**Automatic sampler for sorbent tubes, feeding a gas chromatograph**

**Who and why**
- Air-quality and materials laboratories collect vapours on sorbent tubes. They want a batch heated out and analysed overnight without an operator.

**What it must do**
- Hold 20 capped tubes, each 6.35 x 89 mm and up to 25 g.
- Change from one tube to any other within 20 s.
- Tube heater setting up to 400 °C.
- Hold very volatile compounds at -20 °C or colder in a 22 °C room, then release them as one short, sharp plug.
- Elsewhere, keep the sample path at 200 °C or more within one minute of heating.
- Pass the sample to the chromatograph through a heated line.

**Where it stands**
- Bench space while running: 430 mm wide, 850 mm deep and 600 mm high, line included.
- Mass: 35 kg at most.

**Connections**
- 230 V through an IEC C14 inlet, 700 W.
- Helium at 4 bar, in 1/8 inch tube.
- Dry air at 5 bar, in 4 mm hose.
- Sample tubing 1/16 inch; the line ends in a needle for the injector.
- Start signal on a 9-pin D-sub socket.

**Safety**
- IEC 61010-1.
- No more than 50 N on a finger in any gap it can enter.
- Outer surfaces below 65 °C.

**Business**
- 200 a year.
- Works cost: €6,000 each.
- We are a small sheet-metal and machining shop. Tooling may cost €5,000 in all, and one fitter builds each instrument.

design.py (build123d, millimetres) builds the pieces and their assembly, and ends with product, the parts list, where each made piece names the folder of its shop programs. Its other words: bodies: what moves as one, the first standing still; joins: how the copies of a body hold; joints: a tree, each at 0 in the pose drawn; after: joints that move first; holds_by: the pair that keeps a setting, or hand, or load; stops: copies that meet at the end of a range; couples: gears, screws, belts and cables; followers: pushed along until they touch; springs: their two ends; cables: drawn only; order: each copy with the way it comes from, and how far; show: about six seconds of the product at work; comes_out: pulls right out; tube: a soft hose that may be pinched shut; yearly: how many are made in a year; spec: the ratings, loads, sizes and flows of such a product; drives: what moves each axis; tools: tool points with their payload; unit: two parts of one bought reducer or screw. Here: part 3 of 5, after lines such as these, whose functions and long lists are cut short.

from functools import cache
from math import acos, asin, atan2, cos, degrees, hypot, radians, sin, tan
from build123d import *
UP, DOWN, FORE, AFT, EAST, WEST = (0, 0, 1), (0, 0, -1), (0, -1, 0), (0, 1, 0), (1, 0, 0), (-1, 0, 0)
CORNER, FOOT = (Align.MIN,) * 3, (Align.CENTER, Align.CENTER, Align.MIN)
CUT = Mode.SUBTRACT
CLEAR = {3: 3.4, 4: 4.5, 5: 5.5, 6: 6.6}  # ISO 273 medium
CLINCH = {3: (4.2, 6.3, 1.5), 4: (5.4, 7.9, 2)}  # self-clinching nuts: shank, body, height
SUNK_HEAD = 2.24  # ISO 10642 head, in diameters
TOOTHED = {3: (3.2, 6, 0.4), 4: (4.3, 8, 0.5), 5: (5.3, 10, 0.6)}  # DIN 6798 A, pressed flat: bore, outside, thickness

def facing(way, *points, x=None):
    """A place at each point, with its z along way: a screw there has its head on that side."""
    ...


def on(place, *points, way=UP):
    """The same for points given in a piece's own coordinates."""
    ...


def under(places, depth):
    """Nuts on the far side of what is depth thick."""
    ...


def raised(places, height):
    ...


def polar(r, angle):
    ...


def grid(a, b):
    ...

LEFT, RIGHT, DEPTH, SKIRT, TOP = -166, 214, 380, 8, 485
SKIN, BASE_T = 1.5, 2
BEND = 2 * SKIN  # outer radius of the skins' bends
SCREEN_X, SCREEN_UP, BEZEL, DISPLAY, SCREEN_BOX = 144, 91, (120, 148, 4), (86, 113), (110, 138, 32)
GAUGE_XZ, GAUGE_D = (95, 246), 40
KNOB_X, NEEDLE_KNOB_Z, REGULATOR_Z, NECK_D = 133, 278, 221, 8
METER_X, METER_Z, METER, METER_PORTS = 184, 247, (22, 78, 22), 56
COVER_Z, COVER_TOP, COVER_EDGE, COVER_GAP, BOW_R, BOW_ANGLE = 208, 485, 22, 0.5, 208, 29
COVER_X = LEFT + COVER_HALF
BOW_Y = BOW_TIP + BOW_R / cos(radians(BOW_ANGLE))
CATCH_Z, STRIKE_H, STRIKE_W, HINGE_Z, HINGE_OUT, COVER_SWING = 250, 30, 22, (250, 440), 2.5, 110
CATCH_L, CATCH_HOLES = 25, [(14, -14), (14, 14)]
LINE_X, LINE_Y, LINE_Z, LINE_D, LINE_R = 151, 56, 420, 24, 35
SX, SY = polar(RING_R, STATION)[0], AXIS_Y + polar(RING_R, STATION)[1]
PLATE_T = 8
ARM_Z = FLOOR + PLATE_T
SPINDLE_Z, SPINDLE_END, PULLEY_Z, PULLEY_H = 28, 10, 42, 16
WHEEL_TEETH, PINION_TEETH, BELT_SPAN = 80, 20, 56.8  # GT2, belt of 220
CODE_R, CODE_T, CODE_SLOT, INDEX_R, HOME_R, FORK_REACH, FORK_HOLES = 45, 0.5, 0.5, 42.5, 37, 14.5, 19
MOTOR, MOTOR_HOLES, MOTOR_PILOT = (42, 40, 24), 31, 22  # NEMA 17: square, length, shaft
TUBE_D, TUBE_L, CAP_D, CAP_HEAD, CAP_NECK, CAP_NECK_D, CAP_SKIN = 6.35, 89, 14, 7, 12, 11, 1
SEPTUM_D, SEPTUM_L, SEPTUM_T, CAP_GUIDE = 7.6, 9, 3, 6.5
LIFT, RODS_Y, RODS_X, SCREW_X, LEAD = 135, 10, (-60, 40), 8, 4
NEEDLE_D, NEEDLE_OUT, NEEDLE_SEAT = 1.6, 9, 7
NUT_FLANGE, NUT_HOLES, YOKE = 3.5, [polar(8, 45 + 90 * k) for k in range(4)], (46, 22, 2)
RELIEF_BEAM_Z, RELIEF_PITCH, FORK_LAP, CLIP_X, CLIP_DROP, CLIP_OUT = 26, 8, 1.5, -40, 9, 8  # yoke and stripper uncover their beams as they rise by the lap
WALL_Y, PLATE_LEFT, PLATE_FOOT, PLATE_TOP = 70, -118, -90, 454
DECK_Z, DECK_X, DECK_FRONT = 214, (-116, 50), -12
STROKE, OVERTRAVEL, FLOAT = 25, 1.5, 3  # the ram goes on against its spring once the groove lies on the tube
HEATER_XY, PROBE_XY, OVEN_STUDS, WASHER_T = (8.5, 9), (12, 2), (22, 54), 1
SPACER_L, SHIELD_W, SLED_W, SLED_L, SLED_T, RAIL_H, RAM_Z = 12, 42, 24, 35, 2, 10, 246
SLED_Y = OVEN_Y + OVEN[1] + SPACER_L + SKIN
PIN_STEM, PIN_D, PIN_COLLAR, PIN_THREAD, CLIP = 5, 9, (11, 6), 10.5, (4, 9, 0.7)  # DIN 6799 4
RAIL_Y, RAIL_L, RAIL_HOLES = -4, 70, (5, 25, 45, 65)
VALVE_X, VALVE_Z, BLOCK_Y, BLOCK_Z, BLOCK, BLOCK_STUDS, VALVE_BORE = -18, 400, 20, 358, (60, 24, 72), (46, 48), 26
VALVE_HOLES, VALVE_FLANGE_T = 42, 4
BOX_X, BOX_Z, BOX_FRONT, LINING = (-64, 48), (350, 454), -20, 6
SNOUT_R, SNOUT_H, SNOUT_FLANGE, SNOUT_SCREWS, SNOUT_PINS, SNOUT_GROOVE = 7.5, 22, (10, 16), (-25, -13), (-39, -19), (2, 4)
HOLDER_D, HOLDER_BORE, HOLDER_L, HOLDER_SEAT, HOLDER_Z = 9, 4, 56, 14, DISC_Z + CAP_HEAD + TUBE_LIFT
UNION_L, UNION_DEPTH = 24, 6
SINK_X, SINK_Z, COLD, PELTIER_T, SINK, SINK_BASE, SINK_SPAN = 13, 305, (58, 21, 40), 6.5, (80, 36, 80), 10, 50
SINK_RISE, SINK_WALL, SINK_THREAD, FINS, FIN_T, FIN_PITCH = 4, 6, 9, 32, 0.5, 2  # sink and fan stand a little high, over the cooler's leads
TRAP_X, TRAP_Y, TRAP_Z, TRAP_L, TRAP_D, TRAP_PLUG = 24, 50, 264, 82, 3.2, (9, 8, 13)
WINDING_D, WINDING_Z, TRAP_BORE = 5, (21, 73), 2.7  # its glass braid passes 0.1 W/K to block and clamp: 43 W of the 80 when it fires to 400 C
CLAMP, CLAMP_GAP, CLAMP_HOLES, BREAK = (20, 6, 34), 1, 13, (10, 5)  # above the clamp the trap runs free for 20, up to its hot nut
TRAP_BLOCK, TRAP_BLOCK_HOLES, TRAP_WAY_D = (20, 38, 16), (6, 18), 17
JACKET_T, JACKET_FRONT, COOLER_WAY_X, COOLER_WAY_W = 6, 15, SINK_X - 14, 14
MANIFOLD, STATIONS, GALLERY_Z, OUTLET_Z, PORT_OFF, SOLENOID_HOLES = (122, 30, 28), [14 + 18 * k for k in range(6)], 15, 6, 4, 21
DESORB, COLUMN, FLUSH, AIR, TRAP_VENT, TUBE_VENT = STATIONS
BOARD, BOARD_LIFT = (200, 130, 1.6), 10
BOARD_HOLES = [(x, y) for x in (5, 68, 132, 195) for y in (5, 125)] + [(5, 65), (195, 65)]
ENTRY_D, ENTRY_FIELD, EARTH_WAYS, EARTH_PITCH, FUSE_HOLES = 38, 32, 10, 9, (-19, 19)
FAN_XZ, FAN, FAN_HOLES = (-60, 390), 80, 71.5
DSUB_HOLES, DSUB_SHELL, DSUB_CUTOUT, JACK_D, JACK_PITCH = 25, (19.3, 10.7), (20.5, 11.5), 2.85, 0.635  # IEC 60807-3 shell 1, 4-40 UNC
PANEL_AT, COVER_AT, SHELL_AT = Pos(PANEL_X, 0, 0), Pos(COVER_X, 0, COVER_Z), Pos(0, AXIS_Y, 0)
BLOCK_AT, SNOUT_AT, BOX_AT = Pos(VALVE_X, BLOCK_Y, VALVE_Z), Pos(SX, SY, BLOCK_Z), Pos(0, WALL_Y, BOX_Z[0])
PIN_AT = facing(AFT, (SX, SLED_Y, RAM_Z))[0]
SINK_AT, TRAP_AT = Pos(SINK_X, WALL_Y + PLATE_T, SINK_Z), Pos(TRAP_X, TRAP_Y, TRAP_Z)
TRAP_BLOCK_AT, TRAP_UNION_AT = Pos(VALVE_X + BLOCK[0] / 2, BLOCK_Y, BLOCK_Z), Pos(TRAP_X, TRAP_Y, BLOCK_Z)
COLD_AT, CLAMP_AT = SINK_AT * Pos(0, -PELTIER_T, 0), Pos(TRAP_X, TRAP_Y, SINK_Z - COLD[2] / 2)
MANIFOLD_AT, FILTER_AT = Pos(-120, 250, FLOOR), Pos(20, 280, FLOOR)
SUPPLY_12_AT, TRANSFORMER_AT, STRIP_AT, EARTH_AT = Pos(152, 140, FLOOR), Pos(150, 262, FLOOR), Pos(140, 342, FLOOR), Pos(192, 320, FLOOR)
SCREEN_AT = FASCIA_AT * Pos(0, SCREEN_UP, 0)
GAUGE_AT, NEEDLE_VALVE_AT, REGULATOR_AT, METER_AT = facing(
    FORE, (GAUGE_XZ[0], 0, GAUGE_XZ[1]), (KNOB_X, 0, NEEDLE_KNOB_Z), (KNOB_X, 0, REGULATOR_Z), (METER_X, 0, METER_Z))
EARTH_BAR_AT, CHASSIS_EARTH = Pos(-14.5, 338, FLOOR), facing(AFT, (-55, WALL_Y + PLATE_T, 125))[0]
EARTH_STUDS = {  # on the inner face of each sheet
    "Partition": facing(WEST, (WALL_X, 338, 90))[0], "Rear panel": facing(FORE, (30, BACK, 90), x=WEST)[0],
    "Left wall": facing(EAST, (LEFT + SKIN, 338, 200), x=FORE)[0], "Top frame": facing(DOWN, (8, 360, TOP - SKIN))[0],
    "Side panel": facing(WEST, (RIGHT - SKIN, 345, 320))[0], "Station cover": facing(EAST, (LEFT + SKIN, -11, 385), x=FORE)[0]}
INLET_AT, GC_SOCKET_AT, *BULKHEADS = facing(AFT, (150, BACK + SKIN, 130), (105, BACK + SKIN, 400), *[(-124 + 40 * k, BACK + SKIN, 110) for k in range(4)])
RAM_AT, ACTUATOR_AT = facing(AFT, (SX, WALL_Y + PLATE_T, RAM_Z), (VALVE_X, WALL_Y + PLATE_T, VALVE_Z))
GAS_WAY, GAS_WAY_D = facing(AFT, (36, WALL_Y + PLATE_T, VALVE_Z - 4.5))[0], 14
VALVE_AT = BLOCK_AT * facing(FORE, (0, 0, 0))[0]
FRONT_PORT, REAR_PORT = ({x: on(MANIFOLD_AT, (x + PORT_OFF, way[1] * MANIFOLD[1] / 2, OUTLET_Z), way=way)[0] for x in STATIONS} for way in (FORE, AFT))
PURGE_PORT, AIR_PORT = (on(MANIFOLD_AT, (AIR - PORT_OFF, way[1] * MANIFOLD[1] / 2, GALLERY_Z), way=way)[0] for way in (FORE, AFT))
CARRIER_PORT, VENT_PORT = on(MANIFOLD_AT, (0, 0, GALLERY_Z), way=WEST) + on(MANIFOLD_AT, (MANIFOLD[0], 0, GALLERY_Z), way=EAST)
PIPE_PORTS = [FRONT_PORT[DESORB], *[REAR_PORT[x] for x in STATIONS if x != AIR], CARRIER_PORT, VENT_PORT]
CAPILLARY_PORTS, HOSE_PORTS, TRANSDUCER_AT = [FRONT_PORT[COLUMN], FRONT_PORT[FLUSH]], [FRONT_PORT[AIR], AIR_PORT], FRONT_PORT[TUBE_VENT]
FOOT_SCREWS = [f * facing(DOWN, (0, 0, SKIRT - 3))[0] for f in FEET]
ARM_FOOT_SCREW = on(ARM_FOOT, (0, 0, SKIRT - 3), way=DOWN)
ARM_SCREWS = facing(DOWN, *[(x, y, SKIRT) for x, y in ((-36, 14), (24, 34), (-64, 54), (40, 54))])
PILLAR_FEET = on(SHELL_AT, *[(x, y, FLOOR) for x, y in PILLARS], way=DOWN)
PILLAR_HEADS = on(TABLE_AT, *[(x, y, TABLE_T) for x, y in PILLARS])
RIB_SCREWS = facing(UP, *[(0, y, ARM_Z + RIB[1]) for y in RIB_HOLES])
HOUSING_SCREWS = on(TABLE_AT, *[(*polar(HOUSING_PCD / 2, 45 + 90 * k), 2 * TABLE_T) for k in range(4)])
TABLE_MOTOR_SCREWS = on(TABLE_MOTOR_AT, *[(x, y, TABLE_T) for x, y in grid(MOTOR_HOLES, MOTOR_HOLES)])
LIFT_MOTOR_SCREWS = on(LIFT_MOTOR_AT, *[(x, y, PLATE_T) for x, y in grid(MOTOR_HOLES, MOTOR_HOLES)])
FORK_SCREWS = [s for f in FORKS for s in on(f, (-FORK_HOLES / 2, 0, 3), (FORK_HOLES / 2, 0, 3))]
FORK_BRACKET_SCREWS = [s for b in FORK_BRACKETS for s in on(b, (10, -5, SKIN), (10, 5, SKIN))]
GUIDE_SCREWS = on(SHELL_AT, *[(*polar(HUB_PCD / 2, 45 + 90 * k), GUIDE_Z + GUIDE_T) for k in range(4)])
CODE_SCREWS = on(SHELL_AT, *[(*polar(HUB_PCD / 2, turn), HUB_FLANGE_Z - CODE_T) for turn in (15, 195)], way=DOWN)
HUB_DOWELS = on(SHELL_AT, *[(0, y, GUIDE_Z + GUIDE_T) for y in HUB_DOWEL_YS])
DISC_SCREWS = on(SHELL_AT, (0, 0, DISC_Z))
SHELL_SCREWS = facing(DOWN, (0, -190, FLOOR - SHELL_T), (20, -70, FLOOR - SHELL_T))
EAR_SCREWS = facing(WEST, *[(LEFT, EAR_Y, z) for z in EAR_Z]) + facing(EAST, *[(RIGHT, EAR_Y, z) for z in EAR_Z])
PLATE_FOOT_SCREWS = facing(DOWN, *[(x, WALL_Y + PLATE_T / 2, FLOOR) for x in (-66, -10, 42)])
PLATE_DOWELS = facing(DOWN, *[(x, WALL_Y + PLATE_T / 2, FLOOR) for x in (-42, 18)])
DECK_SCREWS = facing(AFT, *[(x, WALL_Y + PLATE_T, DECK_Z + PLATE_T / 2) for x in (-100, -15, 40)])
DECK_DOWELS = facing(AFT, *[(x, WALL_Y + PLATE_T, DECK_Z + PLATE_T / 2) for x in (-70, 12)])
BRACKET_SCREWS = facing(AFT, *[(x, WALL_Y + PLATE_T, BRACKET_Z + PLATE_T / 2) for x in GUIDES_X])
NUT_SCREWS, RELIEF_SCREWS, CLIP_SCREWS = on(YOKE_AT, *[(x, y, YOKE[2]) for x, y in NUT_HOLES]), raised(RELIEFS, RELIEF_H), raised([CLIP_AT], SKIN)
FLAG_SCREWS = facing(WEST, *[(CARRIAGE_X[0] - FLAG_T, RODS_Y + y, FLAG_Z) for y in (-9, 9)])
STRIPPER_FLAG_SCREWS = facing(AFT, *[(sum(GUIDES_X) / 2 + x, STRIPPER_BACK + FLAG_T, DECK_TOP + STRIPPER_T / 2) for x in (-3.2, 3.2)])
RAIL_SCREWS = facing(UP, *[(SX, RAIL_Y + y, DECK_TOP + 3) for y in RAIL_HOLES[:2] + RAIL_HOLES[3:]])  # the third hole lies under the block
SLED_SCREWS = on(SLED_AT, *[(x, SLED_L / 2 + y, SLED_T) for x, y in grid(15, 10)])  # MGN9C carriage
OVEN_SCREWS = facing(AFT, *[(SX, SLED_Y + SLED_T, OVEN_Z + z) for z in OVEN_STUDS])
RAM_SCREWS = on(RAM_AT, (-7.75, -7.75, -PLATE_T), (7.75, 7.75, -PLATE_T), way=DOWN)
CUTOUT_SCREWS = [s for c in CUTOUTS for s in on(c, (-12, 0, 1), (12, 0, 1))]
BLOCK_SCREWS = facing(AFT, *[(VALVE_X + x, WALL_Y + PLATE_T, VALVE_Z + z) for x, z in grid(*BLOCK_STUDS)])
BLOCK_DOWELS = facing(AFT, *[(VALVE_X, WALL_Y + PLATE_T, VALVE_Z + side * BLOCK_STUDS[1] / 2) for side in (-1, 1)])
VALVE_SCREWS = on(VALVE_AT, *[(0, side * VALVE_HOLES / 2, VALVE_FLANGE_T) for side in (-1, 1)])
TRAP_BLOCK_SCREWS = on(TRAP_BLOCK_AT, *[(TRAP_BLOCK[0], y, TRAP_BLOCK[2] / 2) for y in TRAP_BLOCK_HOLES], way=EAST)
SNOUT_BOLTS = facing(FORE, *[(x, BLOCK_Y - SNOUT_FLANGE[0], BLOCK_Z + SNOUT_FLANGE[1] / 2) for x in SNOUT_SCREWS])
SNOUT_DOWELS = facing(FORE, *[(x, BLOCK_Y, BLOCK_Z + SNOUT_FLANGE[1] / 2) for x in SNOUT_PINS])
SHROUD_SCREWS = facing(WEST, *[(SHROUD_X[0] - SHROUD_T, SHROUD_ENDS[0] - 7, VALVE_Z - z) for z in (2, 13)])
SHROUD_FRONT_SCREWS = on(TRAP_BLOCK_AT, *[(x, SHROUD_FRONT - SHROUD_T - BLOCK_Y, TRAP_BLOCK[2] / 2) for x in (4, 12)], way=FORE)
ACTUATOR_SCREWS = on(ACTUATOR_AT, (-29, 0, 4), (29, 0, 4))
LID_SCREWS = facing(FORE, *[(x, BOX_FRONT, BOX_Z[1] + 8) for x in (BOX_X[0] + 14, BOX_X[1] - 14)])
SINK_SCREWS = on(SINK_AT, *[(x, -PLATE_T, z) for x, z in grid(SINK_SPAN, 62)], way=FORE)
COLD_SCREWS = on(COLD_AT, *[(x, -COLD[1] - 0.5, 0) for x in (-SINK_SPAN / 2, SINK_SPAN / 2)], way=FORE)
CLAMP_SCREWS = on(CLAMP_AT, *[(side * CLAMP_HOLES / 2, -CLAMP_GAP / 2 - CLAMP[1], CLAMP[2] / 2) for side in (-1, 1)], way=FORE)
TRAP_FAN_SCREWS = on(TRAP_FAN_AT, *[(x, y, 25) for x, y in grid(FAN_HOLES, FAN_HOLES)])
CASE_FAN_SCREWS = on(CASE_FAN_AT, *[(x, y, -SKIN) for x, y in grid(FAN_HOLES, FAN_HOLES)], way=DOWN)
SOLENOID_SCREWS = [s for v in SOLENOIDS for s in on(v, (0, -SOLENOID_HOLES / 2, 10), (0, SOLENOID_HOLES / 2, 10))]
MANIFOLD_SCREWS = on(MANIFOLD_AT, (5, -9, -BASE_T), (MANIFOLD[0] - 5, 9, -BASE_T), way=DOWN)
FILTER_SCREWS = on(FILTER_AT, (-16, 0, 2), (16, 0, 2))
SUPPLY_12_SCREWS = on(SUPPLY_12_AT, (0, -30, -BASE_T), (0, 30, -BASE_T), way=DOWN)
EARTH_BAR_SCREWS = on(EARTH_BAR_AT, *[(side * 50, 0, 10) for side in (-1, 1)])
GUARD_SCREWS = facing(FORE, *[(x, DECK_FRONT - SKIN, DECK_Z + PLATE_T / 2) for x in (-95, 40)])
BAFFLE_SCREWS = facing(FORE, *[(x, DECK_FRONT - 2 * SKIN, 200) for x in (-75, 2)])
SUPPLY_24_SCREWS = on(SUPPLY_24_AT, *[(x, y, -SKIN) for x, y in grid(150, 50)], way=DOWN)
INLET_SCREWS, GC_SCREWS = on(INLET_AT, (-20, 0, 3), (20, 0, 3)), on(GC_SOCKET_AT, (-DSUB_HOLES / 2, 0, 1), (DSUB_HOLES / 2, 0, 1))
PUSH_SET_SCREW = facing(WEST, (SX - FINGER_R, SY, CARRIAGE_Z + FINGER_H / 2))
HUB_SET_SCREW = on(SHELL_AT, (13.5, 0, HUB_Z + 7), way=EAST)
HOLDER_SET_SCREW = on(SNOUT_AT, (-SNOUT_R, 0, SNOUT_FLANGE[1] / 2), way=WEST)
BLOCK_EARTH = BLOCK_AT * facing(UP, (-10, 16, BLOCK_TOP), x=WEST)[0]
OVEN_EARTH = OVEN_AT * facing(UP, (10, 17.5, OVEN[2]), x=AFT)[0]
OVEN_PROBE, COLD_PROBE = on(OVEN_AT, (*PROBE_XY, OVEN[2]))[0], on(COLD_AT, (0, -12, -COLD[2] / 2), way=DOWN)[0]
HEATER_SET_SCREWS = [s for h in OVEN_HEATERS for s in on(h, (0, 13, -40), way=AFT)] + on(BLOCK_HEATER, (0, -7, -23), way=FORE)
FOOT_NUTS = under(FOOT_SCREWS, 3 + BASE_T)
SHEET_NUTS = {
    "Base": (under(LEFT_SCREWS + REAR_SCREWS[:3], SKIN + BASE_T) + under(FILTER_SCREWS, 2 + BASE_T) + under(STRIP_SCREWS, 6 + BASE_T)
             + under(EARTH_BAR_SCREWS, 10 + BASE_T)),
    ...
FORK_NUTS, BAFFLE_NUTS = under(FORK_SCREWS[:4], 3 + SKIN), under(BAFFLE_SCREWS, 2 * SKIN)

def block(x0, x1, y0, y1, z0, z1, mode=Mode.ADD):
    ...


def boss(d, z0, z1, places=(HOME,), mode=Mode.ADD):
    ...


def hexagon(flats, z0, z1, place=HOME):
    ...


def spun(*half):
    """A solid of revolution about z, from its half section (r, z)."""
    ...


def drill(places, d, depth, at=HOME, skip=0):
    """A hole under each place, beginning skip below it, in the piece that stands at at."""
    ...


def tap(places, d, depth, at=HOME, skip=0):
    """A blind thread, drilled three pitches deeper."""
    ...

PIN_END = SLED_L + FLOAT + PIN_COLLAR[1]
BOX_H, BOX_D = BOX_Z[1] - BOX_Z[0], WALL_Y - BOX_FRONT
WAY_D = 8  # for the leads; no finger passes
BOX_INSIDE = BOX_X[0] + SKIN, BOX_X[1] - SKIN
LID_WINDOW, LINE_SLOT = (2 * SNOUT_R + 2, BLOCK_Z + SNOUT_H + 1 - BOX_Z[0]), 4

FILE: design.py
def make_manifold():
    """Carrier gas feeds the first three solenoids from the left. The fourth takes dry air from behind, as does the purge.
    The last two vent trap or tube into the right gallery, and so through needle valve and flowmeter."""
    length, w, h = MANIFOLD
    with BuildPart() as p:
        block(0, length, -w / 2, w / 2, 0, h)
        drill(PIPE_PORTS + CAPILLARY_PORTS + HOSE_PORTS + [PURGE_PORT, TRANSDUCER_AT], 5, 6, MANIFOLD_AT)  # M5 ports
        drill([FRONT_PORT[x] for x in (DESORB, COLUMN, FLUSH, TUBE_VENT)] + [PURGE_PORT], 4.2, w, MANIFOLD_AT)
        drill([FRONT_PORT[AIR]], 4.2, w / 2 + 7, MANIFOLD_AT)
        drill([REAR_PORT[TRAP_VENT]], 4.2, w / 2 - 2, MANIFOLD_AT)
        drill([CARRIER_PORT], 4.2, FLUSH - PORT_OFF + 2, MANIFOLD_AT)
        drill([VENT_PORT], 4.2, length - TRAP_VENT + PORT_OFF + 2, MANIFOLD_AT)
        drill(facing(UP, *[(x - PORT_OFF, 0, h) for x in STATIONS]), 2, h - GALLERY_Z)
        drill(facing(UP, *[(x + PORT_OFF, 5, h) for x in STATIONS]), 2, h - OUTLET_Z)
        tap(SOLENOID_SCREWS, 3, 7, MANIFOLD_AT, 10)
        tap(MANIFOLD_SCREWS, 4, 7, MANIFOLD_AT, BASE_T)
    return p.part


def make_controller_board():
    with BuildPart() as p:
        with BuildSketch():
            Rectangle(*BOARD[:2], align=Align.MIN)
            with Locations(*BOARD_HOLES):
                Circle(1.6, mode=CUT)
        extrude(amount=BOARD[2])
    return p.part


# Standard parts

HEADS = {"ISO4762": {3: (5.5, 3), 4: (7, 4), 5: (8.5, 5), 6: (10, 6)}, "ISO7380": {3: (5.7, 1.65), 4: (7.6, 2.2), 5: (9.5, 2.75)}}
NUTS = {"ISO4032 M4": (4, 7, 3.2), "ISO4032 M6": (6, 10, 5.2), "ISO4035 M8x1": (8, 13, 4),
        "ISO10511 M3": (3, 5.5, 4), "ISO10511 M5": (5, 8, 6.2), "ISO10511 M10x1": (10, 16, 11.4)}


def make_screw(kind, d, length):
    r, tip = d / 2, 0.1 * d
    with BuildPart() as p:
        shank = [(0, -length), (r - tip, -length), (r, tip - length)]
        if kind in HEADS:
            across, top = HEADS[kind][d]
            crown = [(across / 2, 0.9 * top), (0.45 * across, top)] if kind == "ISO4762" else [(across / 2, 0.15 * top), (0.42 * across, 0.6 * top), (0.27 * across, top)]
            spun(*shank, (r, 0), (across / 2, 0), *crown, (0, top))
        else:
            top, head = 0, SUNK_HEAD * r if kind == "ISO10642" else r
            spun(*shank, *([(r, r - head)] if head > r else []), (head, 0), (0, 0))
        with BuildSketch(Plane.XY.offset(top)):
            RegularPolygon((0.25 if kind == "ISO4026" else 0.33) * d, 6, major_radius=False)
        extrude(amount=-0.35 * d, mode=CUT)
    return p.part


def make_nut(d, flats, h):
    with BuildPart() as p:
        hexagon(flats, 0, h)
        boss(d, 0, h, mode=CUT)
    return p.part


def make_clinch_nut(d):
    shank, body, h = CLINCH[d]
    with BuildPart() as p:
        spun((d / 2, -0.9), (shank / 2, -0.9), (shank / 2, 0), (body / 2, 0), (body / 2, h), (d / 2, h))
    return p.part


def make_ring(bore, outside, length, z=0):
    """Rods, rings, bushings, washers and spacers."""
    with BuildPart() as p:
        boss(outside, z, z + length)
        if bore:
            boss(bore, z, z + length, mode=CUT)
    return p.part


def make_clip():
    groove, outside, t = CLIP
    with BuildPart() as p:
        boss(outside, 0, t)
        boss(groove, 0, t, mode=CUT)
        block(0, outside, -0.4 * groove, 0.4 * groove, 0, t, CUT)
    return p.part


@cache
def make_standard(name):
    if name in NUTS:
        return make_nut(*NUTS[name])
    if name == "DIN137 M3":
        return make_ring(3.2, 7, 0.5)
    if name == "DIN6799 4":
        return make_clip()
    kind, size = name.split()
    if kind == "CLINCH":
        return make_clinch_nut(int(size[1:]))
    d, length = (int(v) for v in size.lstrip("M").split("x"))
    if kind in ("ISO2338", "STUD"):
        return make_ring(0, d, length)
    if kind == "INSERT":
        return make_ring(d, d + 1, length, -length)
    return make_ring(d, 4.2, length) if kind == "STANDOFF" else make_screw(kind, d, length)


# Bought units that show

def make_foot():
    with BuildPart() as p:
        spun((4.5, 0), (7, 0), (8, 1), (9.5, SKIRT), (2.2, SKIRT), (2.2, SKIRT - 3), (4.5, SKIRT - 3))
    return p.part


SCREEN_CLAMPS = [SCREEN_AT * Rot(0, 0, turn) * Pos(x, SCREEN_BOX[1] / 2, -SKIN) for turn in (0, 180) for x in (-35, 35)]


def make_screen_case():
    with BuildPart() as p:
        with BuildSketch():
            RectangleRounded(*BEZEL[:2], 2)
        extrude(amount=BEZEL[2])
        chamfer(p.edges().group_by(Axis.Z)[-1], 1)
        with BuildSketch(Plane.XY.offset(BEZEL[2])):
            Rectangle(DISPLAY[0] + 4, DISPLAY[1] + 4)
        with BuildSketch(Plane.XY.offset(BEZEL[2] - 2)):
            Rectangle(*DISPLAY)
        loft(mode=CUT)
        block(-DISPLAY[0] / 2, DISPLAY[0] / 2, -DISPLAY[1] / 2, DISPLAY[1] / 2, 0, BEZEL[2], CUT)
        block(-SCREEN_BOX[0] / 2, SCREEN_BOX[0] / 2, -SCREEN_BOX[1] / 2, SCREEN_BOX[1] / 2, -SCREEN_BOX[2], 0)
        block(-15, 15, -50, -38, -SCREEN_BOX[2] - 8, -SCREEN_BOX[2])  # supply and serial plug
        with Locations(*[SCREEN_AT.inverse() * c * Pos(0, 0, -16) for c in SCREEN_CLAMPS]):
            Box(8, 6, 4, mode=CUT)
    return p.part


def make_screen_glass():
    with BuildPart() as p:
        Box(*DISPLAY, 2, align=FOOT)
    return p.part


def make_screen_clamp():
    with BuildPart() as p:
        block(-6, 6, 0, 8, -20, -8)
        block(-4, 4, -3, 0, -18, -14)
        boss(4, -24, 0, [(0, 4.5)])
    return p.part


def make_gauge_case():
    r = GAUGE_D / 2
    with BuildPart() as p:
        spun((0, -30), (4, -30), (4, -14), (r, -14), (r, 0), (r + 2, 0), (r + 2, 2), (r + 1, 3), (r + 1, 9), (r, 10), (r - 2.6, 10), (r - 2.6, 9.5), (r - 2, 9.5), (r - 2, 4), (0, 4))
    return p.part


def make_gauge_dial():
    with BuildPart() as p:
        boss(GAUGE_D - 4, 4, 5)
        boss(2, 5, 7)
        with PolarLocations(15, 21, start_angle=-45, angular_range=270, endpoint=True), Locations((0, 0, 5)):
            Box(3.5, 0.5, 0.6, mode=CUT)
    return p.part


def make_gauge_pointer():
    with BuildPart() as p:
        with BuildSketch(Plane.XY.offset(5.6)):
            Polygon((15, -0.4), (15, 0.4), (-7, 1.4), (-7, -1.4), align=None)
        extrude(amount=0.5)
        boss(4.5, 5, 7)
        boss(2, 5, 7, mode=CUT)
    return p.part


def make_gauge_clamp():
    with BuildPart() as p:
        block(-6, 6, -24, 24, -17, -SKIN)
        block(-6, 6, -22.5, 22.5, -15.5, -SKIN, CUT)
        boss(8.5, -17, -15, mode=CUT)
    return p.part


def make_panel_valve(side, length, ports):
    """Regulator and needle valve: a body behind the panel, with an M8 x 1 neck."""
    with BuildPart() as p:
        block(-side / 2, side / 2, -side / 2, side / 2, -SKIN - length, -SKIN)
        boss(NECK_D, -SKIN, 7)
        boss(6, -SKIN - length - 8, -SKIN - length, ports)
        boss(4.1, -12, 7, mode=CUT)
        boss(8, -16, -12, mode=CUT)
    return p.part


def make_valve_stem():
    with BuildPart() as p:
        boss(4, -12.05, 20)
        boss(7.9, -15.95, -12.05)
        block(1.5, 2, -2, 2, 10, 20, CUT)
    return p.part


def make_knob(d, length):
    with BuildPart() as p:
        spun((0, 8), (d / 2, 8), (d / 2, length - 1), (d / 2 - 1, length), (d / 2 - 2.5, length), (d / 2 - 2.5, length - 0.5), (0, length - 0.5))
        with PolarLocations(d / 2 + 0.2, 20):
            boss(1.3, 12, length, mode=CUT)
        with BuildSketch(Plane.XY.offset(8)):
            Circle(1.99)
            with Locations((2.5, 0)):
                Rectangle(2, 4, mode=CUT)
        extrude(amount=12, mode=CUT)
        boss(4, 8, 10, mode=CUT)
    return p.part


METER_ENDS = on(METER_AT, (0, -METER_PORTS / 2, 0), (0, METER_PORTS / 2, 0))


def make_flowmeter_body():
    w, h, t = METER
    with BuildPart() as p:
        block(-w / 2, w / 2, -h / 2, h / 2, 0, t)
        chamfer(p.edges().filter_by(Axis.Y).group_by(Axis.Z)[-1], 1)
        for d, depth in ((11, 6), (3, t / 2 + 2)):
            boss(d, 0, depth, [(0, -METER_PORTS / 2), (0, METER_PORTS / 2)], CUT)
        with Locations(facing(AFT, (0, 0, t / 2))[0]):
            Cylinder(1.2, METER_PORTS, mode=CUT)
            Cone(2.2, 3.2, METER_PORTS - 12, mode=CUT)
        with Locations(*[(0, 4 * k, t) for k in range(-4, 5)]):
            Box(7, 0.4, 0.6, mode=CUT)
    return p.part


def make_flowmeter_port():
    with BuildPart() as p:
        spun((0, -22), (3, -22), (3, -12), (4, -12), (4, 0), (5.5, 0), (5.5, 6), (0, 6))
    return p.part


def make_float():
    with BuildPart() as p:
        Sphere(2)
    return p.part


LINE_TURNS = ((LINE_R, 84), (1250, 11), (120, 85))  # over the roof and down behind
LINE_DROP = 150


@cache
def line_path():
    start = (BOX_X[1] - LINE_X, 0, LINE_Z - TOP)
    with BuildLine() as path:
        leg = FilletPolyline(start, (0, 0, LINE_Z - TOP), (0, 0, -5), radius=LINE_R)
    edges, point, heading = list(leg.edges()), Vector(0, 0, -5), 90
    for radius, turn in LINE_TURNS:
        centre = point + Vector(0, *polar(radius, heading - 90))
        middle, end = (centre + Vector(0, *polar(radius, heading + 90 - a)) for a in (turn / 2, turn))
        edges.append(Edge.make_three_point_arc(point, middle, end))
        point, heading = end, heading - turn
    return Wire([*edges, Edge.make_line(point, point - Vector(0, 0, LINE_DROP))])


def make_transfer_line():
    with BuildPart() as p:
        with BuildSketch(Plane(line_path() @ 0, z_dir=EAST)):
            Circle(LINE_D / 2)
        sweep(path=line_path())
    return p.part


def make_line_needle():
    with BuildPart() as p:
        spun((0, 0), (0, -75), (0.4, -75), (0.4, -35), (4, -35), (4, -25), (LINE_D / 2 - 0.5, -18), (LINE_D / 2 - 0.5, 0))
    return p.part


def make_line_clip():
    with BuildPart() as p:
        boss(LINE_D + 1.4, -9, 0)
        block(LINE_D / 2, LINE_D / 2 + 9, -9, 9, -9, 0)  # the worm's housing
        boss(LINE_D, -9, 0, mode=CUT)
    return p.part


def make_septum():
    """Its sleeve is squeezed 14 % between cap and tube."""
    prick, outside, inside = 0.4 * NEEDLE_D, SEPTUM_D / 2 + 0.05, TUBE_D / 2 - 0.05
    with BuildPart() as p:
        spun((prick, 0), (outside, 0), (outside, SEPTUM_L), (inside, SEPTUM_L), (inside, SEPTUM_T), (prick, SEPTUM_T))
    return p.part


# Bought units inside

def make_stepper_stator():
    side, length, _ = MOTOR
    with BuildPart() as p:
        block(-side / 2, side / 2, -side / 2, side / 2, -length, 0)
        chamfer(p.edges().filter_by(Axis.Z), 4)
        boss(MOTOR_PILOT, 0, 2)
        block(-8, 8, -side / 2 - 8, -side / 2, 1 - length, 9 - length)  # keyed plug
        boss(5.1, -6, 2, mode=CUT)
        boss(26, 6 - length, -6, mode=CUT)
        boss(3, -5.5, 0, grid(MOTOR_HOLES, MOTOR_HOLES), CUT)
    return p.part


def make_stepper_rotor():
    with BuildPart() as p:
        boss(25.8, 6.05 - MOTOR[1], -6.05)
        boss(5, -6.05, MOTOR[2])
        block(2, 3, -3, 3, 8, MOTOR[2], CUT)
    return p.part


def tip_radius(teeth):
    return round(teeth / 3.1416 - 0.254, 2)  # GT2


def make_pulley(teeth, hub, bore, screw):
    r = tip_radius(teeth)
    with BuildPart() as p:
        with BuildSketch(Plane.XY.offset(8)):
            Circle(r)
            with PolarLocations(r - 0.2, teeth):
                Circle(0.55, mode=CUT)
        extrude(amount=7)
        boss(hub, 0, 7)
        boss(2 * r + 4, 7, 8)
        boss(2 * r + 4, 15, PULLEY_H)
        boss(bore, 0, PULLEY_H, mode=CUT)
        boss(screw, 0, hub, facing(EAST, (0, 0, 4)), CUT)
    return p.part


def make_belt():
    big, small = tip_radius(WHEEL_TEETH), tip_radius(PINION_TEETH)
    slant = degrees(acos((big - small) / BELT_SPAN))
    with BuildPart() as p:
        with BuildSketch():
            for back, mode in ((0.6, Mode.ADD), (0, CUT)):
                (ax, ay), (bx, by) = polar(big + back, 90 - slant), polar(small + back, 90 - slant)
                with BuildLine():
                    Line((ax, ay), (bx, by + BELT_SPAN))
                    ThreePointArc((bx, by + BELT_SPAN), (0, BELT_SPAN + small + back), (-bx, by + BELT_SPAN))
                    Line((-bx, by + BELT_SPAN), (-ax, ay))
                    ThreePointArc((-ax, ay), (0, -big - back), (ax, ay))
                make_face(mode=mode)
        extrude(amount=6, dir=UP)
    return p.part


def make_circlip():  # DIN 472 28, as fitted
    with BuildPart() as p:
        boss(29.4, 0, 1.2)
        boss(24, 0, 1.2, [(0.5, 0)], CUT)
        block(0, 15, -2, 2, 0, 1.2, CUT)
    return p.part


def make_fork_sensor():
    with BuildPart() as p:
        block(-13, 13, -3.5, 3.5, 0, 3)
        block(-6, 6, -3.5, 3.5, 3, FORK_REACH + 2.5)
        block(-2.5, 2.5, -3.5, 3.5, 5, FORK_REACH + 2.5, CUT)
        boss(CLEAR[3], 0, 3, [(-FORK_HOLES / 2, 0), (FORK_HOLES / 2, 0)], CUT)
    return p.part


COUPLING_Z, COUPLING_SCREWS = DECK_Z - 26, (4.5, 20)


def make_lead_screw():  # Tr8 x 4, with a journal for a 625 bearing
    with BuildPart() as p:
        boss(8, 0, COUPLING_Z + 9 - ARM_Z)
        boss(5, -5, 0)
        block(3.5, 4, -4, 4, COUPLING_Z - ARM_Z, COUPLING_Z + 9 - ARM_Z, CUT)
    return p.part


def make_lead_nut():
    with BuildPart() as p:
        boss(22, 0, NUT_FLANGE)
        boss(10.2, -11.5, 0)
        boss(8.1, -11.5, NUT_FLANGE, mode=CUT)
        boss(3, 0, NUT_FLANGE, NUT_HOLES, CUT)
    return p.part


def make_lead_clip():
    with BuildPart() as p:
        block(-4, 4, -4, CLIP_DROP + 3, 0, SKIN)
        block(-4, 4, CLIP_DROP - 3, CLIP_DROP + 3, 0, CLIP_OUT + 3)
        boss(CLEAR[3], 0, SKIN, mode=CUT)
        boss(2.5, -4, 4, facing(EAST, (0, CLIP_DROP, CLIP_OUT)), CUT)
    return p.part


def make_coupling():
    with BuildPart() as p:
        spun((4, 0), (9.5, 0), (9.5, 25), (2.5, 25), (2.5, 9), (4, 9))
        drill(facing(EAST, *[(9.5, 0, z) for z in COUPLING_SCREWS]), 4, 9)
        for k, z in enumerate((10.5, 12.5, 14.5)):  # the beams
            block(-4 * (-1) ** k, 10 * (-1) ** k, -10, 10, z - 0.25, z + 0.25, CUT)
    return p.part


def make_stop_collar():
    with BuildPart() as p:
        boss(18, 0, 8)
        boss(8, 0, 8, mode=CUT)
        block(0, 10, -0.5, 0.5, 0, 8, CUT)
    return p.part


def make_elbow():
    with BuildPart() as p:
        boss(6, -5, 0)
        hexagon(9, 0, 3)
        boss(8, 3, 11)
        boss(6, 0, 14, facing(WEST, (0, 0, 7)))
        boss(2, -5, 7, mode=CUT)
        boss(2, 0, 14, facing(WEST, (0, 0, 7)), CUT)
    return p.part


def make_rail():  # MGN9
    with BuildPart() as p:
        block(-4.5, 4.5, 0, RAIL_L, 0, 6.5)
        for side in (-1, 1):
            block(side * 3.7, side * 4.5, 0, RAIL_L, 3.5, 5, CUT)
        boss(3.5, 0, 3, [(0, y) for y in RAIL_HOLES], CUT)
        boss(6, 3, 6.5, [(0, y) for y in RAIL_HOLES], CUT)
    return p.part


def make_rail_block():  # MGN9C
    with BuildPart() as p:
        block(-10, 10, -14.5, 14.5, 2 - RAIL_H, 0)
        block(-4.55, 4.55, -14.5, 14.5, -RAIL_H, 6.55 - RAIL_H, CUT)
        for side in (-1, 1):
            block(side * 3.75, side * 4.6, -14.5, 14.5, 3.55 - RAIL_H, 4.95 - RAIL_H)
        boss(3, -3, 0, grid(15, 10), CUT)
    return p.part


RAM_NOSE = SLED_Y + PIN_END - WALL_Y - PLATE_T
REEDS = [RAM_AT * Pos(-10.5, 0, z) for z in (6, 31)]


def make_cylinder_body():
    with BuildPart() as p:
        block(-12.5, 12.5, -12.5, 12.5, 0, 55)
        chamfer(p.edges().filter_by(Axis.Z), 1.5)
        block(-12.5, -8.5, -2, 2, 0, 55, CUT)  # groove for the switches
        boss(6.1, 0, 6, mode=CUT)
        boss(12, 6, 20 + STROKE, mode=CUT)
        boss(3, 0, 8, [(-7.75, -7.75), (7.75, 7.75)], CUT)
        boss(5, 50, 55, mode=CUT)
        boss(2, 20 + STROKE, 50, mode=CUT)
    return p.part


THROTTLE_L = 30


def make_throttle():
    """One needle meters the air in and the other out: 1 NL/min gives 30 mm/s."""
    with BuildPart() as p:
        boss(5, -4, 0)
        hexagon(9, 0, 4)
        boss(9, 4, THROTTLE_L)
        boss(6, 0, 18, facing(EAST, (0, 0, 10), (0, 0, 19)))
        boss(1, -4, THROTTLE_L, mode=CUT)
    return p.part


def make_cylinder_rod():
    with BuildPart() as p:
        boss(11.9, 6 + STROKE, 20 + STROKE)
        boss(6, RAM_NOSE, 6 + STROKE)
        hexagon(8, RAM_NOSE, RAM_NOSE + 3)
        boss(5, RAM_NOSE - 9, RAM_NOSE)
    return p.part


def make_reed_switch():
    with BuildPart() as p:
        Box(4, 4, 15, align=FOOT)
    return p.part


def make_cutout():
    with BuildPart() as p:
        with BuildSketch():
            SlotOverall(31, 7)
            with Locations((-12, 0), (12, 0)):
                Circle(CLEAR[3] / 2, mode=CUT)
        extrude(amount=1)
        boss(16, 0, 10)
    return p.part


VALVE_PORTS = [polar(10, 180 - 60 * k) for k in range(6)]
VALVE_TAIL = BLOCK_Y - WALL_Y - PLATE_T - 17


def make_valve_stator():
    with BuildPart() as p:
        spun((0, 10), (16, 10), (17, 9), (17, 0), (12.95, 0), (12.95, -BLOCK[1]), (7, -BLOCK[1]), (7, VALVE_TAIL), (3.05, VALVE_TAIL), (3.05, -4), (7.05, -4), (7.05, 2), (0, 2))
        for port in VALVE_PORTS:
            hexagon(6.35, 10, 16, Pos(*port))
        with BuildSketch():  # its flange takes the actuator's torque
            SlotCenterToCenter(VALVE_HOLES, 8, rotation=90)
            Circle(VALVE_BORE / 2, mode=CUT)
        extrude(amount=VALVE_FLANGE_T)
        drill(VALVE_SCREWS, CLEAR[4], VALVE_FLANGE_T, VALVE_AT)
    return p.part


def make_valve_rotor():
    with BuildPart() as p:
        boss(14, -3.95, 1.95)
        boss(6, VALVE_TAIL - 2, -3.95)
        block(-2, 2, -2, 2, VALVE_TAIL - 10, VALVE_TAIL - 2)
        with PolarLocations(4.3, 3, start_angle=30), Locations((0, 0, 1.95)):
            Box(0.8, 5, 1, mode=CUT)
    return p.part


def make_actuator_case():
    with BuildPart() as p:
        boss(44, 0, 95)
        block(-35, 35, -8, 8, 0, 4)
        block(-8, 8, -5, 5, 95, 103)  # keyed plug
        boss(CLEAR[4], 0, 4, [(-29, 0), (29, 0)], CUT)
        boss(14, 0, 17, mode=CUT)
        boss(12.1, 17, 34, mode=CUT)
        boss(30, 34, 40, mode=CUT)
    return p.part


def make_actuator_output():
    with BuildPart() as p:
        boss(12, 19, 34.05)
        boss(29.9, 34.05, 39.95)
        block(-2.02, 2.02, -2.02, 2.02, 19, 28, CUT)
    return p.part


def make_roof_bush():
    with BuildPart() as p:
        spun((2.75, -SKIN), (WAY_D / 2 - 0.03, -SKIN), (WAY_D / 2 - 0.03, 0), (5, 0), (5, 1), (3.3, 1), (2.75, 0.4))
    return p.part


def make_rear_lining():
    with BuildPart() as p:
        block(BOX_INSIDE[0] + 0.5, BOX_INSIDE[1] - 0.5, -SKIN - LINING, -SKIN, BEND, BOX_H - BEND)
        drill(BLOCK_SCREWS, 9.2, 20, BOX_AT)
        drill(BLOCK_DOWELS, CLEAR[4], 20, BOX_AT)
        drill([ACTUATOR_AT], 15, 20, BOX_AT)
        drill([GAS_WAY], GAS_WAY_D, 20, BOX_AT)
    return p.part


def make_flat_lining(z, ways, d):
    """Floor or roof."""
    with BuildPart() as p:
        block(BOX_INSIDE[0] + LINING + 0.2, BOX_INSIDE[1] - LINING - 0.2, SKIN + LINING + 0.2 - BOX_D, -SKIN - LINING, z, z + LINING)
        drill(ways, d, 12, BOX_AT)
    return p.part


def make_front_lining():
    (x0, x1), front, line = BOX_INSIDE, SKIN - BOX_D, LINE_Z - BOX_Z[0]
    with BuildPart() as p:
        block(x0, x1, front, -SKIN - LINING, SKIN + 0.2, BOX_H - SKIN - 0.2)
        chamfer(p.edges().filter_by(Axis.Z).group_by(Axis.Y)[0], SKIN)
        block(x0 + LINING, x1 - LINING, front + LINING, 0, 0, BOX_H, CUT)
        block(SX - LID_WINDOW[0] / 2, SX + LID_WINDOW[0] / 2, front, front + LINING, 0, LID_WINDOW[1], CUT)
        block(x1 - LINING, x1, LINE_Y - WALL_Y - LINE_SLOT / 2, 0, line - LINE_SLOT / 2, line + LINE_SLOT / 2, CUT)
    return p.part


def make_needle_hood():
    back, low, high = BOX_FRONT - SY, BOX_Z[0] + 1 - BLOCK_Z, BOX_Z[0] + LID_WINDOW[1] + 3 - BLOCK_Z
    with BuildPart() as p:
        for r, z0, z1, mode in ((SNOUT_R + 3.5, low, high, Mode.ADD), (SNOUT_R + 0.6, -0.5, high - 3, CUT), (HOLDER_D / 2 + 0.5, low, 0, CUT)):
            boss(2 * r, z0, z1, mode=mode)
            block(-r, r, 0, back, z0, z1, mode)
    return p.part


def make_cover_felt():
    with BuildPart() as p:
        with BuildSketch():
            with Locations((0, BOW_Y)):
                Circle(BOW_R - SKIN)
                Circle(BOW_R - SKIN - 2, mode=CUT)
            with Locations((SX - COVER_X, 0)):
                Rectangle(90, 140, mode=Mode.INTERSECT)
        extrude(amount=190)
    return p.part


def make_trap():
    """Its leads plug into the collar."""
    with BuildPart() as p:
        boss(TRAP_D, 0, TRAP_L)
        boss(WINDING_D, *WINDING_Z)
        boss(*TRAP_PLUG)
        boss(TRAP_BORE, 0, TRAP_L, mode=CUT)
    return p.part


def make_union(d):
    """From a tube of diameter d below to a 1/16 inch one above, with nuts and ferrules."""
    with BuildPart() as p:
        boss(6, 0, UNION_L)
        for z0, z1 in ((0, 7), (9, 15), (17, UNION_L)):
            hexagon(8, z0, z1)
        boss(d, 0, UNION_DEPTH, mode=CUT)
        boss(0.8, 0, UNION_L, mode=CUT)
    return p.part


TRAP_THREAD, TRAP_NUT_Z, TRAP_UNION_TOP = (-15, -5), -19, 30


def make_trap_union():
    with BuildPart() as p:
        boss(8, TRAP_THREAD[0], TRAP_BLOCK[2] + 6)
        hexagon(13, TRAP_THREAD[1], 0)
        hexagon(6.35, TRAP_BLOCK[2] + 6, TRAP_UNION_TOP)
        boss(TRAP_D, TRAP_THREAD[0], TRAP_Z + TRAP_L - BLOCK_Z, mode=CUT)
        boss(0.8, TRAP_THREAD[0], TRAP_UNION_TOP, mode=CUT)
    return p.part


def make_trap_nut():
    with BuildPart() as p:
        hexagon(11, 0, 10)
        boss(8, TRAP_THREAD[0] - TRAP_NUT_Z, 10, mode=CUT)
        boss(TRAP_D, 0, 10, mode=CUT)
    return p.part


def make_peltier():
    with BuildPart() as p:
        block(-20, 20, -PELTIER_T, 0, -20, 20)
    return p.part


JACKET_NOTCHES = ((10, 1), (6, -1))  # for the trap: width, above or below


def make_cold_jacket():
    """Open in front. Dry air enters by the tongue that plugs the plate's slot, and leaves round the trap."""
    (w, t, h), (x, y, _), back, slot = COLD, (COLD_AT.inverse() * TRAP_AT).position, PELTIER_T - PLATE_T, COOLER_WAY_X - SINK_X
    with BuildPart() as p:
        block(-w / 2 - JACKET_T, w / 2 + JACKET_T, -t - JACKET_FRONT, back, -h / 2 - JACKET_T, h / 2 + JACKET_T)
        block(slot - COOLER_WAY_W / 2, slot + COOLER_WAY_W / 2, back, PELTIER_T, -h / 2 - 12, -h / 2 - 4)
        block(-w / 2 - 0.5, w / 2 + 0.5, -t - JACKET_FRONT, back, -h / 2 - 0.5, h / 2 + 0.5, CUT)
        for width, side in JACKET_NOTCHES:
            block(x - width / 2, x + width / 2, -t - JACKET_FRONT, y + width / 2, 0, side * h, CUT)
        drill([COLD_PROBE], 3.05, JACKET_T, COLD_AT, -JACKET_T)
        drill(PELTIER_LEADS, 2, 12, COLD_AT, -12)
        drill([PURGE_END], 3.2, 8, COLD_AT, -8)
    return p.part


def make_jacket_plug():
    """Pushed into the jacket's front, over the clamp."""
    (w, t, h), x = COLD, TRAP_X - SINK_X
    with BuildPart() as p:
        block(-w / 2 - 0.7, w / 2 + 0.7, -t - JACKET_FRONT, -t, -h / 2 - 0.7, h / 2 + 0.7)
        for width, side in JACKET_NOTCHES:
            block(x - width / 2, x + width / 2, -t - JACKET_FRONT, -t - 5, 0, side * (h / 2 + JACKET_T))
        block(x - CLAMP[0] / 2 - 0.5, x + CLAMP[0] / 2 + 0.5, -t - CLAMP_GAP - CLAMP[1] - 0.5, -t, -h / 2 - 0.7, h / 2 + 0.7, CUT)
        drill(COLD_SCREWS + CLAMP_SCREWS, 8, 5, COLD_AT, -4)
    return p.part


SINK_HOLES, SINK_FAN_HOLES = ([(s.position.X - SINK_X, s.position.Z - SINK_Z) for s in screws] for screws in (SINK_SCREWS + COLD_SCREWS, TRAP_FAN_SCREWS))


def make_heat_sink():
    w, deep, h = SINK
    with BuildPart() as p:
        with BuildSketch(Plane.XY.offset(SINK_RISE - h / 2)):
            Rectangle(w, SINK_BASE, align=(Align.CENTER, Align.MIN))
            with GridLocations(FIN_PITCH, 0, FINS, 1):
                Rectangle(FIN_T, deep, align=(Align.CENTER, Align.MIN))
            with GridLocations(FAN_HOLES, 0, 2, 1):  # the fan stands on the two walls, and blows through all the fins between them
                Rectangle(SINK_WALL, deep, align=(Align.CENTER, Align.MIN))
        extrude(amount=h)
        drill(facing(FORE, *[(x, 0, z) for x, z in SINK_HOLES]), 3, SINK_THREAD)
        drill(facing(AFT, *[(x, deep, z) for x, z in SINK_FAN_HOLES]), 3, 8)
    return p.part


def make_fan_frame(side, holes):
    with BuildPart() as p:
        with BuildSketch():
            RectangleRounded(side, side, 4)
            with Locations(*grid(holes, holes)):
                Circle(CLEAR[3] / 2, mode=CUT)
            Circle(side / 2 - 1.5, mode=CUT)
        extrude(amount=25)
        boss(0.4 * side, 0, 3)
        with PolarLocations(0, 2, angular_range=180):
            Box(side - 2, 3, 3, align=FOOT)
        boss(3, 3, 20)
        boss(6, 16, 20)
    return p.part


def make_fan_rotor(side):
    with BuildPart() as p:
        boss(0.4 * side, 3.5, 23)
        with PolarLocations(0.32 * side, 7), Locations(Pos(0, 0, 13) * Rot(50, 0, 0)):
            Box(0.27 * side, 0.27 * side, 1)
        boss(3.1, 3.5, 16, mode=CUT)
        boss(6.2, 15.95, 20.05, mode=CUT)
    return p.part


def make_solenoid():
    with BuildPart() as p:
        block(-7.5, 7.5, -14, 14, 0, 10)
        block(-7.5, 7.5, -7, 7, 10, 42)
        block(-4, 4, -3, 3, 42, 48)  # keyed plug; on the air valve, the grommet of its flying leads
        boss(CLEAR[3], 0, 10, [(0, -SOLENOID_HOLES / 2), (0, SOLENOID_HOLES / 2)], CUT)
    return p.part


def make_fitting(bore, d=7, length=14):
    with BuildPart() as p:
        boss(5, -4, 0)
        hexagon(8, 0, 4)
        boss(d, 4, length)
        boss(bore, -4, length if d < 8 else 4, mode=CUT)
    return p.part


def make_bulkhead():
    with BuildPart() as p:
        boss(8, -12, 0)
        boss(6, -20, -12)
        hexagon(13, 0, 4)
        boss(8, 4, 8)
        hexagon(11, 8, 18)
        boss(2.2, -20, 18, mode=CUT)
    return p.part


def make_filter():
    with BuildPart() as p:
        block(-20, 20, -8, 8, 0, 2)
        boss(24, 0, 70)
        boss(6, 70, 78, [(0, -6), (0, 6)])
        boss(CLEAR[3], 0, 2, [(-16, 0), (16, 0)], CUT)
    return p.part

def make_supply(length, width, holes, d):
    """Enclosed switching supply; its terminals stand on a ledge at the -x end."""
    with BuildPart() as p:
        block(14 - length / 2, length / 2, -width / 2, width / 2, 0, 30)
        block(-length / 2, 14 - length / 2, -width / 2, width / 2, 0, 6)
        block(1 - length / 2, 12 - length / 2, -40, 40, 6, 20)
        boss(d, 0, 6, holes, CUT)
        with Locations((10, 0, 30)), GridLocations(8, 0, 10, 1):
            Box(3, width - 30, 2, mode=CUT)
    return p.part


def make_transformer():
    with BuildPart() as p:
        boss(90, 0, 40)
        fillet(p.edges().filter_by(GeomType.CIRCLE), 10)
        boss(60, 40, 42)
        boss(CLEAR[6], 0, 42, mode=CUT)
    return p.part


BARS = (-27, -9, 9, 27)  # live, neutral, switched neutral, earth


def make_terminal_strip():
    with BuildPart() as p:
        block(-48, 48, -11, 11, 0, 6)
        block(-38, 38, -11, 11, 6, 20)
        for x in BARS:
            block(x - 7, x + 7, -8, 8, 13, 20, CUT)
        boss(CLEAR[3], 0, 6, [(-42, 0), (42, 0)], CUT)
    return p.part


def make_terminal_bar():
    with BuildPart() as p:
        block(-7, 7, -8, 8, 13, 16)
    return p.part


def make_fuse_holder():
    with BuildPart() as p:
        block(-23, 23, -7, 7, 0, 4)
        block(-15, 15, -7, 7, 4, 16)
        block(-6, 6, -4, 4, 16, 22)  # the fuse's carrier pulls out
        boss(CLEAR[3], 0, 4, [(x, 0) for x in FUSE_HOLES], CUT)
    return p.part


POLES = (-22, 22, -10)  # live, the line's 24 V, neutral


def make_relay(poles):
    with BuildPart() as p:
        block(-21.5, 21.5, -29, 29, 0, 24)
        block(-5, 5, 4, 12, 24, 30)  # keyed control plug
        for side in (-1, 1):
            block(-5, 5, side * 19, side * 29, 4, 24, CUT)
        boss(CLEAR[3], 0, 4, [(0, -24), (0, 24)], CUT)
        boss(7, 24, 27, [(x, y) for y in POLES[:poles] for x in (-13.5, 13.5)])
    return p.part


def make_inlet():
    with BuildPart() as p:
        block(-24, 24, -26, 26, 0, 3)
        block(-13.5, 13.5, -23.5, 23.5, -40, 0)
        block(-11, 11, 3, 21, -12, 3, CUT)  # C14
        block(-9, 9, -21, -10, 3, 6)  # switch
        for x, y in ((-7, 14), (0, 10), (7, 14)):
            block(x - 1, x + 1, y - 2, y + 2, -12, 0)
        boss(CLEAR[3], 0, 3, [(-20, 0), (20, 0)], CUT)
    return p.part


def make_gc_socket():
    with BuildPart() as p:
        block(-15.4, 15.4, -6.25, 6.25, 0, 1)
        block(-8.2, 8.2, -4, 4, 1, 7)
        with BuildSketch():
            RectangleRounded(*DSUB_SHELL, 2.5)
        extrude(amount=-10)
        drill(GC_SCREWS, 3.1, 1, GC_SOCKET_AT)
    return p.part


def make_jack_post():
    with BuildPart() as p:
        hexagon(4.75, 0, 4.8)
        boss(JACK_D, -7.9, 0)
        boss(JACK_D, 1, 4.8, mode=CUT)
    return p.part


def make_entry(place):
    """Snap-in plate that grips the leads and keeps fingers out of the mains bay; its membranes are plain holes where they are pierced."""
    r, face = ENTRY_D / 2, SKIN + 2
    with BuildPart() as p:
        spun((0, face), (r + 2.5, face), (r + 2.5, SKIN), (r, SKIN), (r, 0), (r + 0.4, 0), (r - 0.3, -3), (r - 1, -3), (r - 1, SKIN), (0, SKIN))
        with PolarLocations(r, 12), Locations((0, 0, -3)):
            Box(4, 3, 3 + SKIN, align=FOOT, mode=CUT)
        for d, at in crossings(place):
            boss(d, SKIN, face, [at], CUT)
    return p.part


def make_earth_bar():
    with BuildPart() as p:
        block(-55, 55, -5, 5, 0, 10)
        drill(EARTH_BAR_SCREWS, CLEAR[3], 10, EARTH_BAR_AT)
    return p.part


def make_catch():
    """A permanent magnet that its coil cancels: the controller lets the cover go once oven and valve block are under 60 C."""
    with BuildPart() as p:
        block(3.5, CATCH_L, -19, 19, 0, 5)
        block(0, CATCH_L, -10, 10, 2, STRIKE_W)
        boss(3, 0, 5, CATCH_HOLES, CUT)
    return p.part


def make_hinge_leaf(side):
    """side 1 is the leaf on the wall, with pin and stop; side -1 the leaf on the cover."""
    own = ((-18, -6.1), (6.1, 18)) if side > 0 else ((-6, 6),)
    with BuildPart() as p:
        block(HINGE_OUT - SKIN, HINGE_OUT, side * 2.7, side * 13, -18, 18)
        for z0, z1 in own:
            boss(2 * HINGE_OUT - 0.1, z0, z1)
            block(HINGE_OUT - SKIN, HINGE_OUT, 0, side * 3, z0, z1)
        if side > 0:
            boss(2.5, -7, 7)
            with Locations(Rot(0, 0, -COVER_SWING)):
                block(-1, HINGE_OUT - SKIN, -5, 0, 6.1, 9)
        else:
            boss(2.6, -6, 6, mode=CUT)
        drill(facing(WEST, *[(HINGE_OUT - SKIN, side * 8, z) for z in (-12, 12)]), CLEAR[3], SKIN)
    return p.part


LUGS, HOT_LUGS = [EARTH_AT * Rot(0, 0, 180), *raised(EARTH_STUDS.values(), 0.8)], [BLOCK_EARTH, OVEN_EARTH]


def make_weld_stud():  # ISO 13918 PT M4 x 8
    with BuildPart() as p:
        boss(5.5, 0, 0.8)
        boss(4, 0.8, 8)
    return p.part


def make_earth_lug():
    with BuildPart() as p:
        boss(9, 0, 1)
        block(-2.5, 2.5, 0, 9, 0, 1)
        block(-2.5, 2.5, 7, 14, 0, 5)
        boss(4.3, 0, 1, mode=CUT)
    return p.part


# Standard hardware by its use: what it is, and where each copy stands

WHEEL_AT, PINION_AT = SHELL_AT * Pos(0, 0, PULLEY_Z), SHELL_AT * Pos(0, BELT_SPAN, PULLEY_Z)
HARDWARE = {  # set screws, and screws on what turns or slides, go in with threadlocker; those in hot blocks with anti-seize paste
    **{f"{sheet} nut": ("CLINCH M3", places) for sheet, places in SHEET_NUTS.items()},
    "Fork nut": ("CLINCH M3", FORK_NUTS),
    "Oven guard nut": ("CLINCH M4", BAFFLE_NUTS),
    "Oven guard screw": ("ISO7380 M4x8", raised(BAFFLE_SCREWS, TOOTHED[4][2])),
    "Foot nut": ("CLINCH M4", FOOT_NUTS),
    "Foot screw": ("ISO7380 M4x8", FOOT_SCREWS),
    "Arm foot screw": ("ISO7380 M4x12", ARM_FOOT_SCREW),
    "Earth stud": ("STUD M4x12", raised([EARTH_AT], -BASE_T)),
    "Earth nut": ("ISO4032 M4", raised(LUGS, 1)),
    "Valve earth screw": ("ISO7380 M4x8", raised(HOT_LUGS[:1], 1)),
    "Oven earth screw": ("ISO7380 M4x8", raised(HOT_LUGS[1:], 1)),
    "Chassis earth screw": ("ISO7380 M4x8", raised([CHASSIS_EARTH], 1)),
    "Earth bar screw": ("ISO4762 M3x14", EARTH_BAR_SCREWS),
    "Guard screw": ("ISO7380 M3x8", raised(GUARD_SCREWS, TOOTHED[3][2])),
    "Arm screw": ("ISO7380 M5x10", raised(ARM_SCREWS, TOOTHED[5][2])),
    "Rib screw": ("ISO4762 M5x30", RIB_SCREWS),
    "Pillar foot screw": ("ISO10642 M5x16", PILLAR_FEET),
    "Pillar head screw": ("ISO4762 M5x16", PILLAR_HEADS),
    "Housing screw": ("ISO4762 M4x12", HOUSING_SCREWS),
    "Carousel motor screw": ("ISO4762 M3x10", TABLE_MOTOR_SCREWS),
    "Spindle nut": ("ISO10511 M10x1", under([WHEEL_AT], 0)),
    "Wheel set screw": ("ISO4026 M4x8", on(WHEEL_AT, (SPINDLE_END / 2 + 7.5, 0, 4), way=EAST)),
    "Pinion set screw": ("ISO4026 M3x6", on(PINION_AT, (8, 0, 4), way=EAST)),
    "Hub set screw": ("ISO4026 M4x8", HUB_SET_SCREW),
    "Hub dowel": ("ISO2338 4x20", raised(HUB_DOWELS, -20)),
    "Code disc screw": ("ISO7380 M3x6", CODE_SCREWS),
    "Fork screw": ("ISO4762 M3x6", FORK_SCREWS[:4]),
    "Lift fork screw": ("ISO4762 M3x8", FORK_SCREWS[4:]),
    "Fork bracket screw": ("ISO4762 M3x6", FORK_BRACKET_SCREWS),
    "Guide disc screw": ("ISO4762 M4x10", GUIDE_SCREWS),
    "Disc screw": ("ISO10642 M3x8", DISC_SCREWS),
    "Shell screw": ("ISO10642 M4x12", SHELL_SCREWS),
    "Ear insert": ("INSERT M4x6", raised(EAR_SCREWS, -SKIN)),
    "Ear screw": ("ISO7380 M4x8", EAR_SCREWS),
    "Plate screw": ("ISO10642 M4x16", PLATE_FOOT_SCREWS),
    "Plate dowel": ("ISO2338 4x16", raised(PLATE_DOWELS, -16)),
    "Deck screw": ("ISO4762 M4x16", raised(DECK_SCREWS, TOOTHED[4][2])),
    "Deck dowel": ("ISO2338 4x16", raised(DECK_DOWELS, -16)),
    "Bracket screw": ("ISO4762 M4x16", BRACKET_SCREWS),
    "Lift motor screw": ("ISO4762 M3x12", LIFT_MOTOR_SCREWS),
    "Coupling set screw": ("ISO4026 M4x6", facing(EAST, *[(SCREW_X + flat + 6, RODS_Y, COUPLING_Z + z) for flat, z in zip((3.5, 2), COUPLING_SCREWS)])),
    "Nut screw": ("ISO4762 M3x5", NUT_SCREWS),
    "Relief screw": ("ISO4762 M3x35", RELIEF_SCREWS),
    "Lead clip screw": ("ISO7380 M3x6", CLIP_SCREWS),
    "Flag screw": ("ISO7380 M3x5", FLAG_SCREWS + STRIPPER_FLAG_SCREWS),
    "Push rod set screw": ("ISO4026 M4x5", PUSH_SET_SCREW),
    "Rail screw": ("ISO4762 M3x10", RAIL_SCREWS),
    "Rail block washer": ("DIN137 M3", SLED_SCREWS),
    "Rail block screw": ("ISO4762 M3x5", raised(SLED_SCREWS, 0.5)),
    "Oven screw": ("ISO4762 M4x25", raised(OVEN_SCREWS, WASHER_T)),
    "Oven heater set screw": ("ISO4026 M3x10", HEATER_SET_SCREWS[:2]),
    "Cylinder screw": ("ISO4762 M3x14", RAM_SCREWS),
    "Ram clip": ("DIN6799 4", raised([PIN_AT], -CLIP[2])),
    "Cutout screw": ("ISO7380 M3x5", CUTOUT_SCREWS),
    "Valve block screw": ("ISO4762 M4x40", BLOCK_SCREWS),
    "Valve block dowel": ("ISO2338 4x40", raised(BLOCK_DOWELS, -40)),
    "Valve heater set screw": ("ISO4026 M3x4", HEATER_SET_SCREWS[2:]),
    "Valve flange screw": ("ISO4762 M4x12", VALVE_SCREWS),
    "Trap block screw": ("ISO4762 M4x30", TRAP_BLOCK_SCREWS),
    "Needle block screw": ("ISO4762 M4x16", SNOUT_BOLTS),
    "Needle block dowel": ("ISO2338 3x12", raised(SNOUT_DOWELS, -6)),
    "Holder set screw": ("ISO4026 M3x3", HOLDER_SET_SCREW),
    "Shroud screw": ("ISO7380 M3x8", SHROUD_SCREWS),
    "Shroud front screw": ("ISO10642 M3x10", SHROUD_FRONT_SCREWS),
    "Actuator screw": ("ISO4762 M4x10", ACTUATOR_SCREWS),
    "Lid screw": ("ISO7380 M3x5", LID_SCREWS),
    "Heat sink screw": ("ISO4762 M3x16", SINK_SCREWS),
    "Cold block screw": ("ISO4762 M3x35", COLD_SCREWS),
    "Cold block washer": ("DIN137 M3", raised(COLD_SCREWS, -0.5)),
    "Cold clamp screw": ("ISO4762 M3x14", raised(CLAMP_SCREWS, 0.5)),
    "Cold clamp washer": ("DIN137 M3", CLAMP_SCREWS),
    "Trap union nut": ("ISO4035 M8x1", raised([TRAP_UNION_AT], TRAP_BLOCK[2])),
    "Trap fan screw": ("ISO4762 M3x30", TRAP_FAN_SCREWS),
    "Case fan screw": ("ISO7380 M3x35", CASE_FAN_SCREWS),
    "Case fan nut": ("ISO10511 M3", under(CASE_FAN_SCREWS, SKIN + 25)),
    "Solenoid screw": ("ISO4762 M3x16", SOLENOID_SCREWS),
    "Manifold screw": ("ISO7380 M4x8", MANIFOLD_SCREWS),
    "Filter screw": ("ISO7380 M3x6", FILTER_SCREWS),
    "Cooler supply screw": ("ISO7380 M3x6", SUPPLY_12_SCREWS),
    "Main supply screw": ("ISO7380 M4x6", SUPPLY_24_SCREWS),
    "Transformer bolt": ("ISO4762 M6x50", raised([TRANSFORMER_AT], 42)),
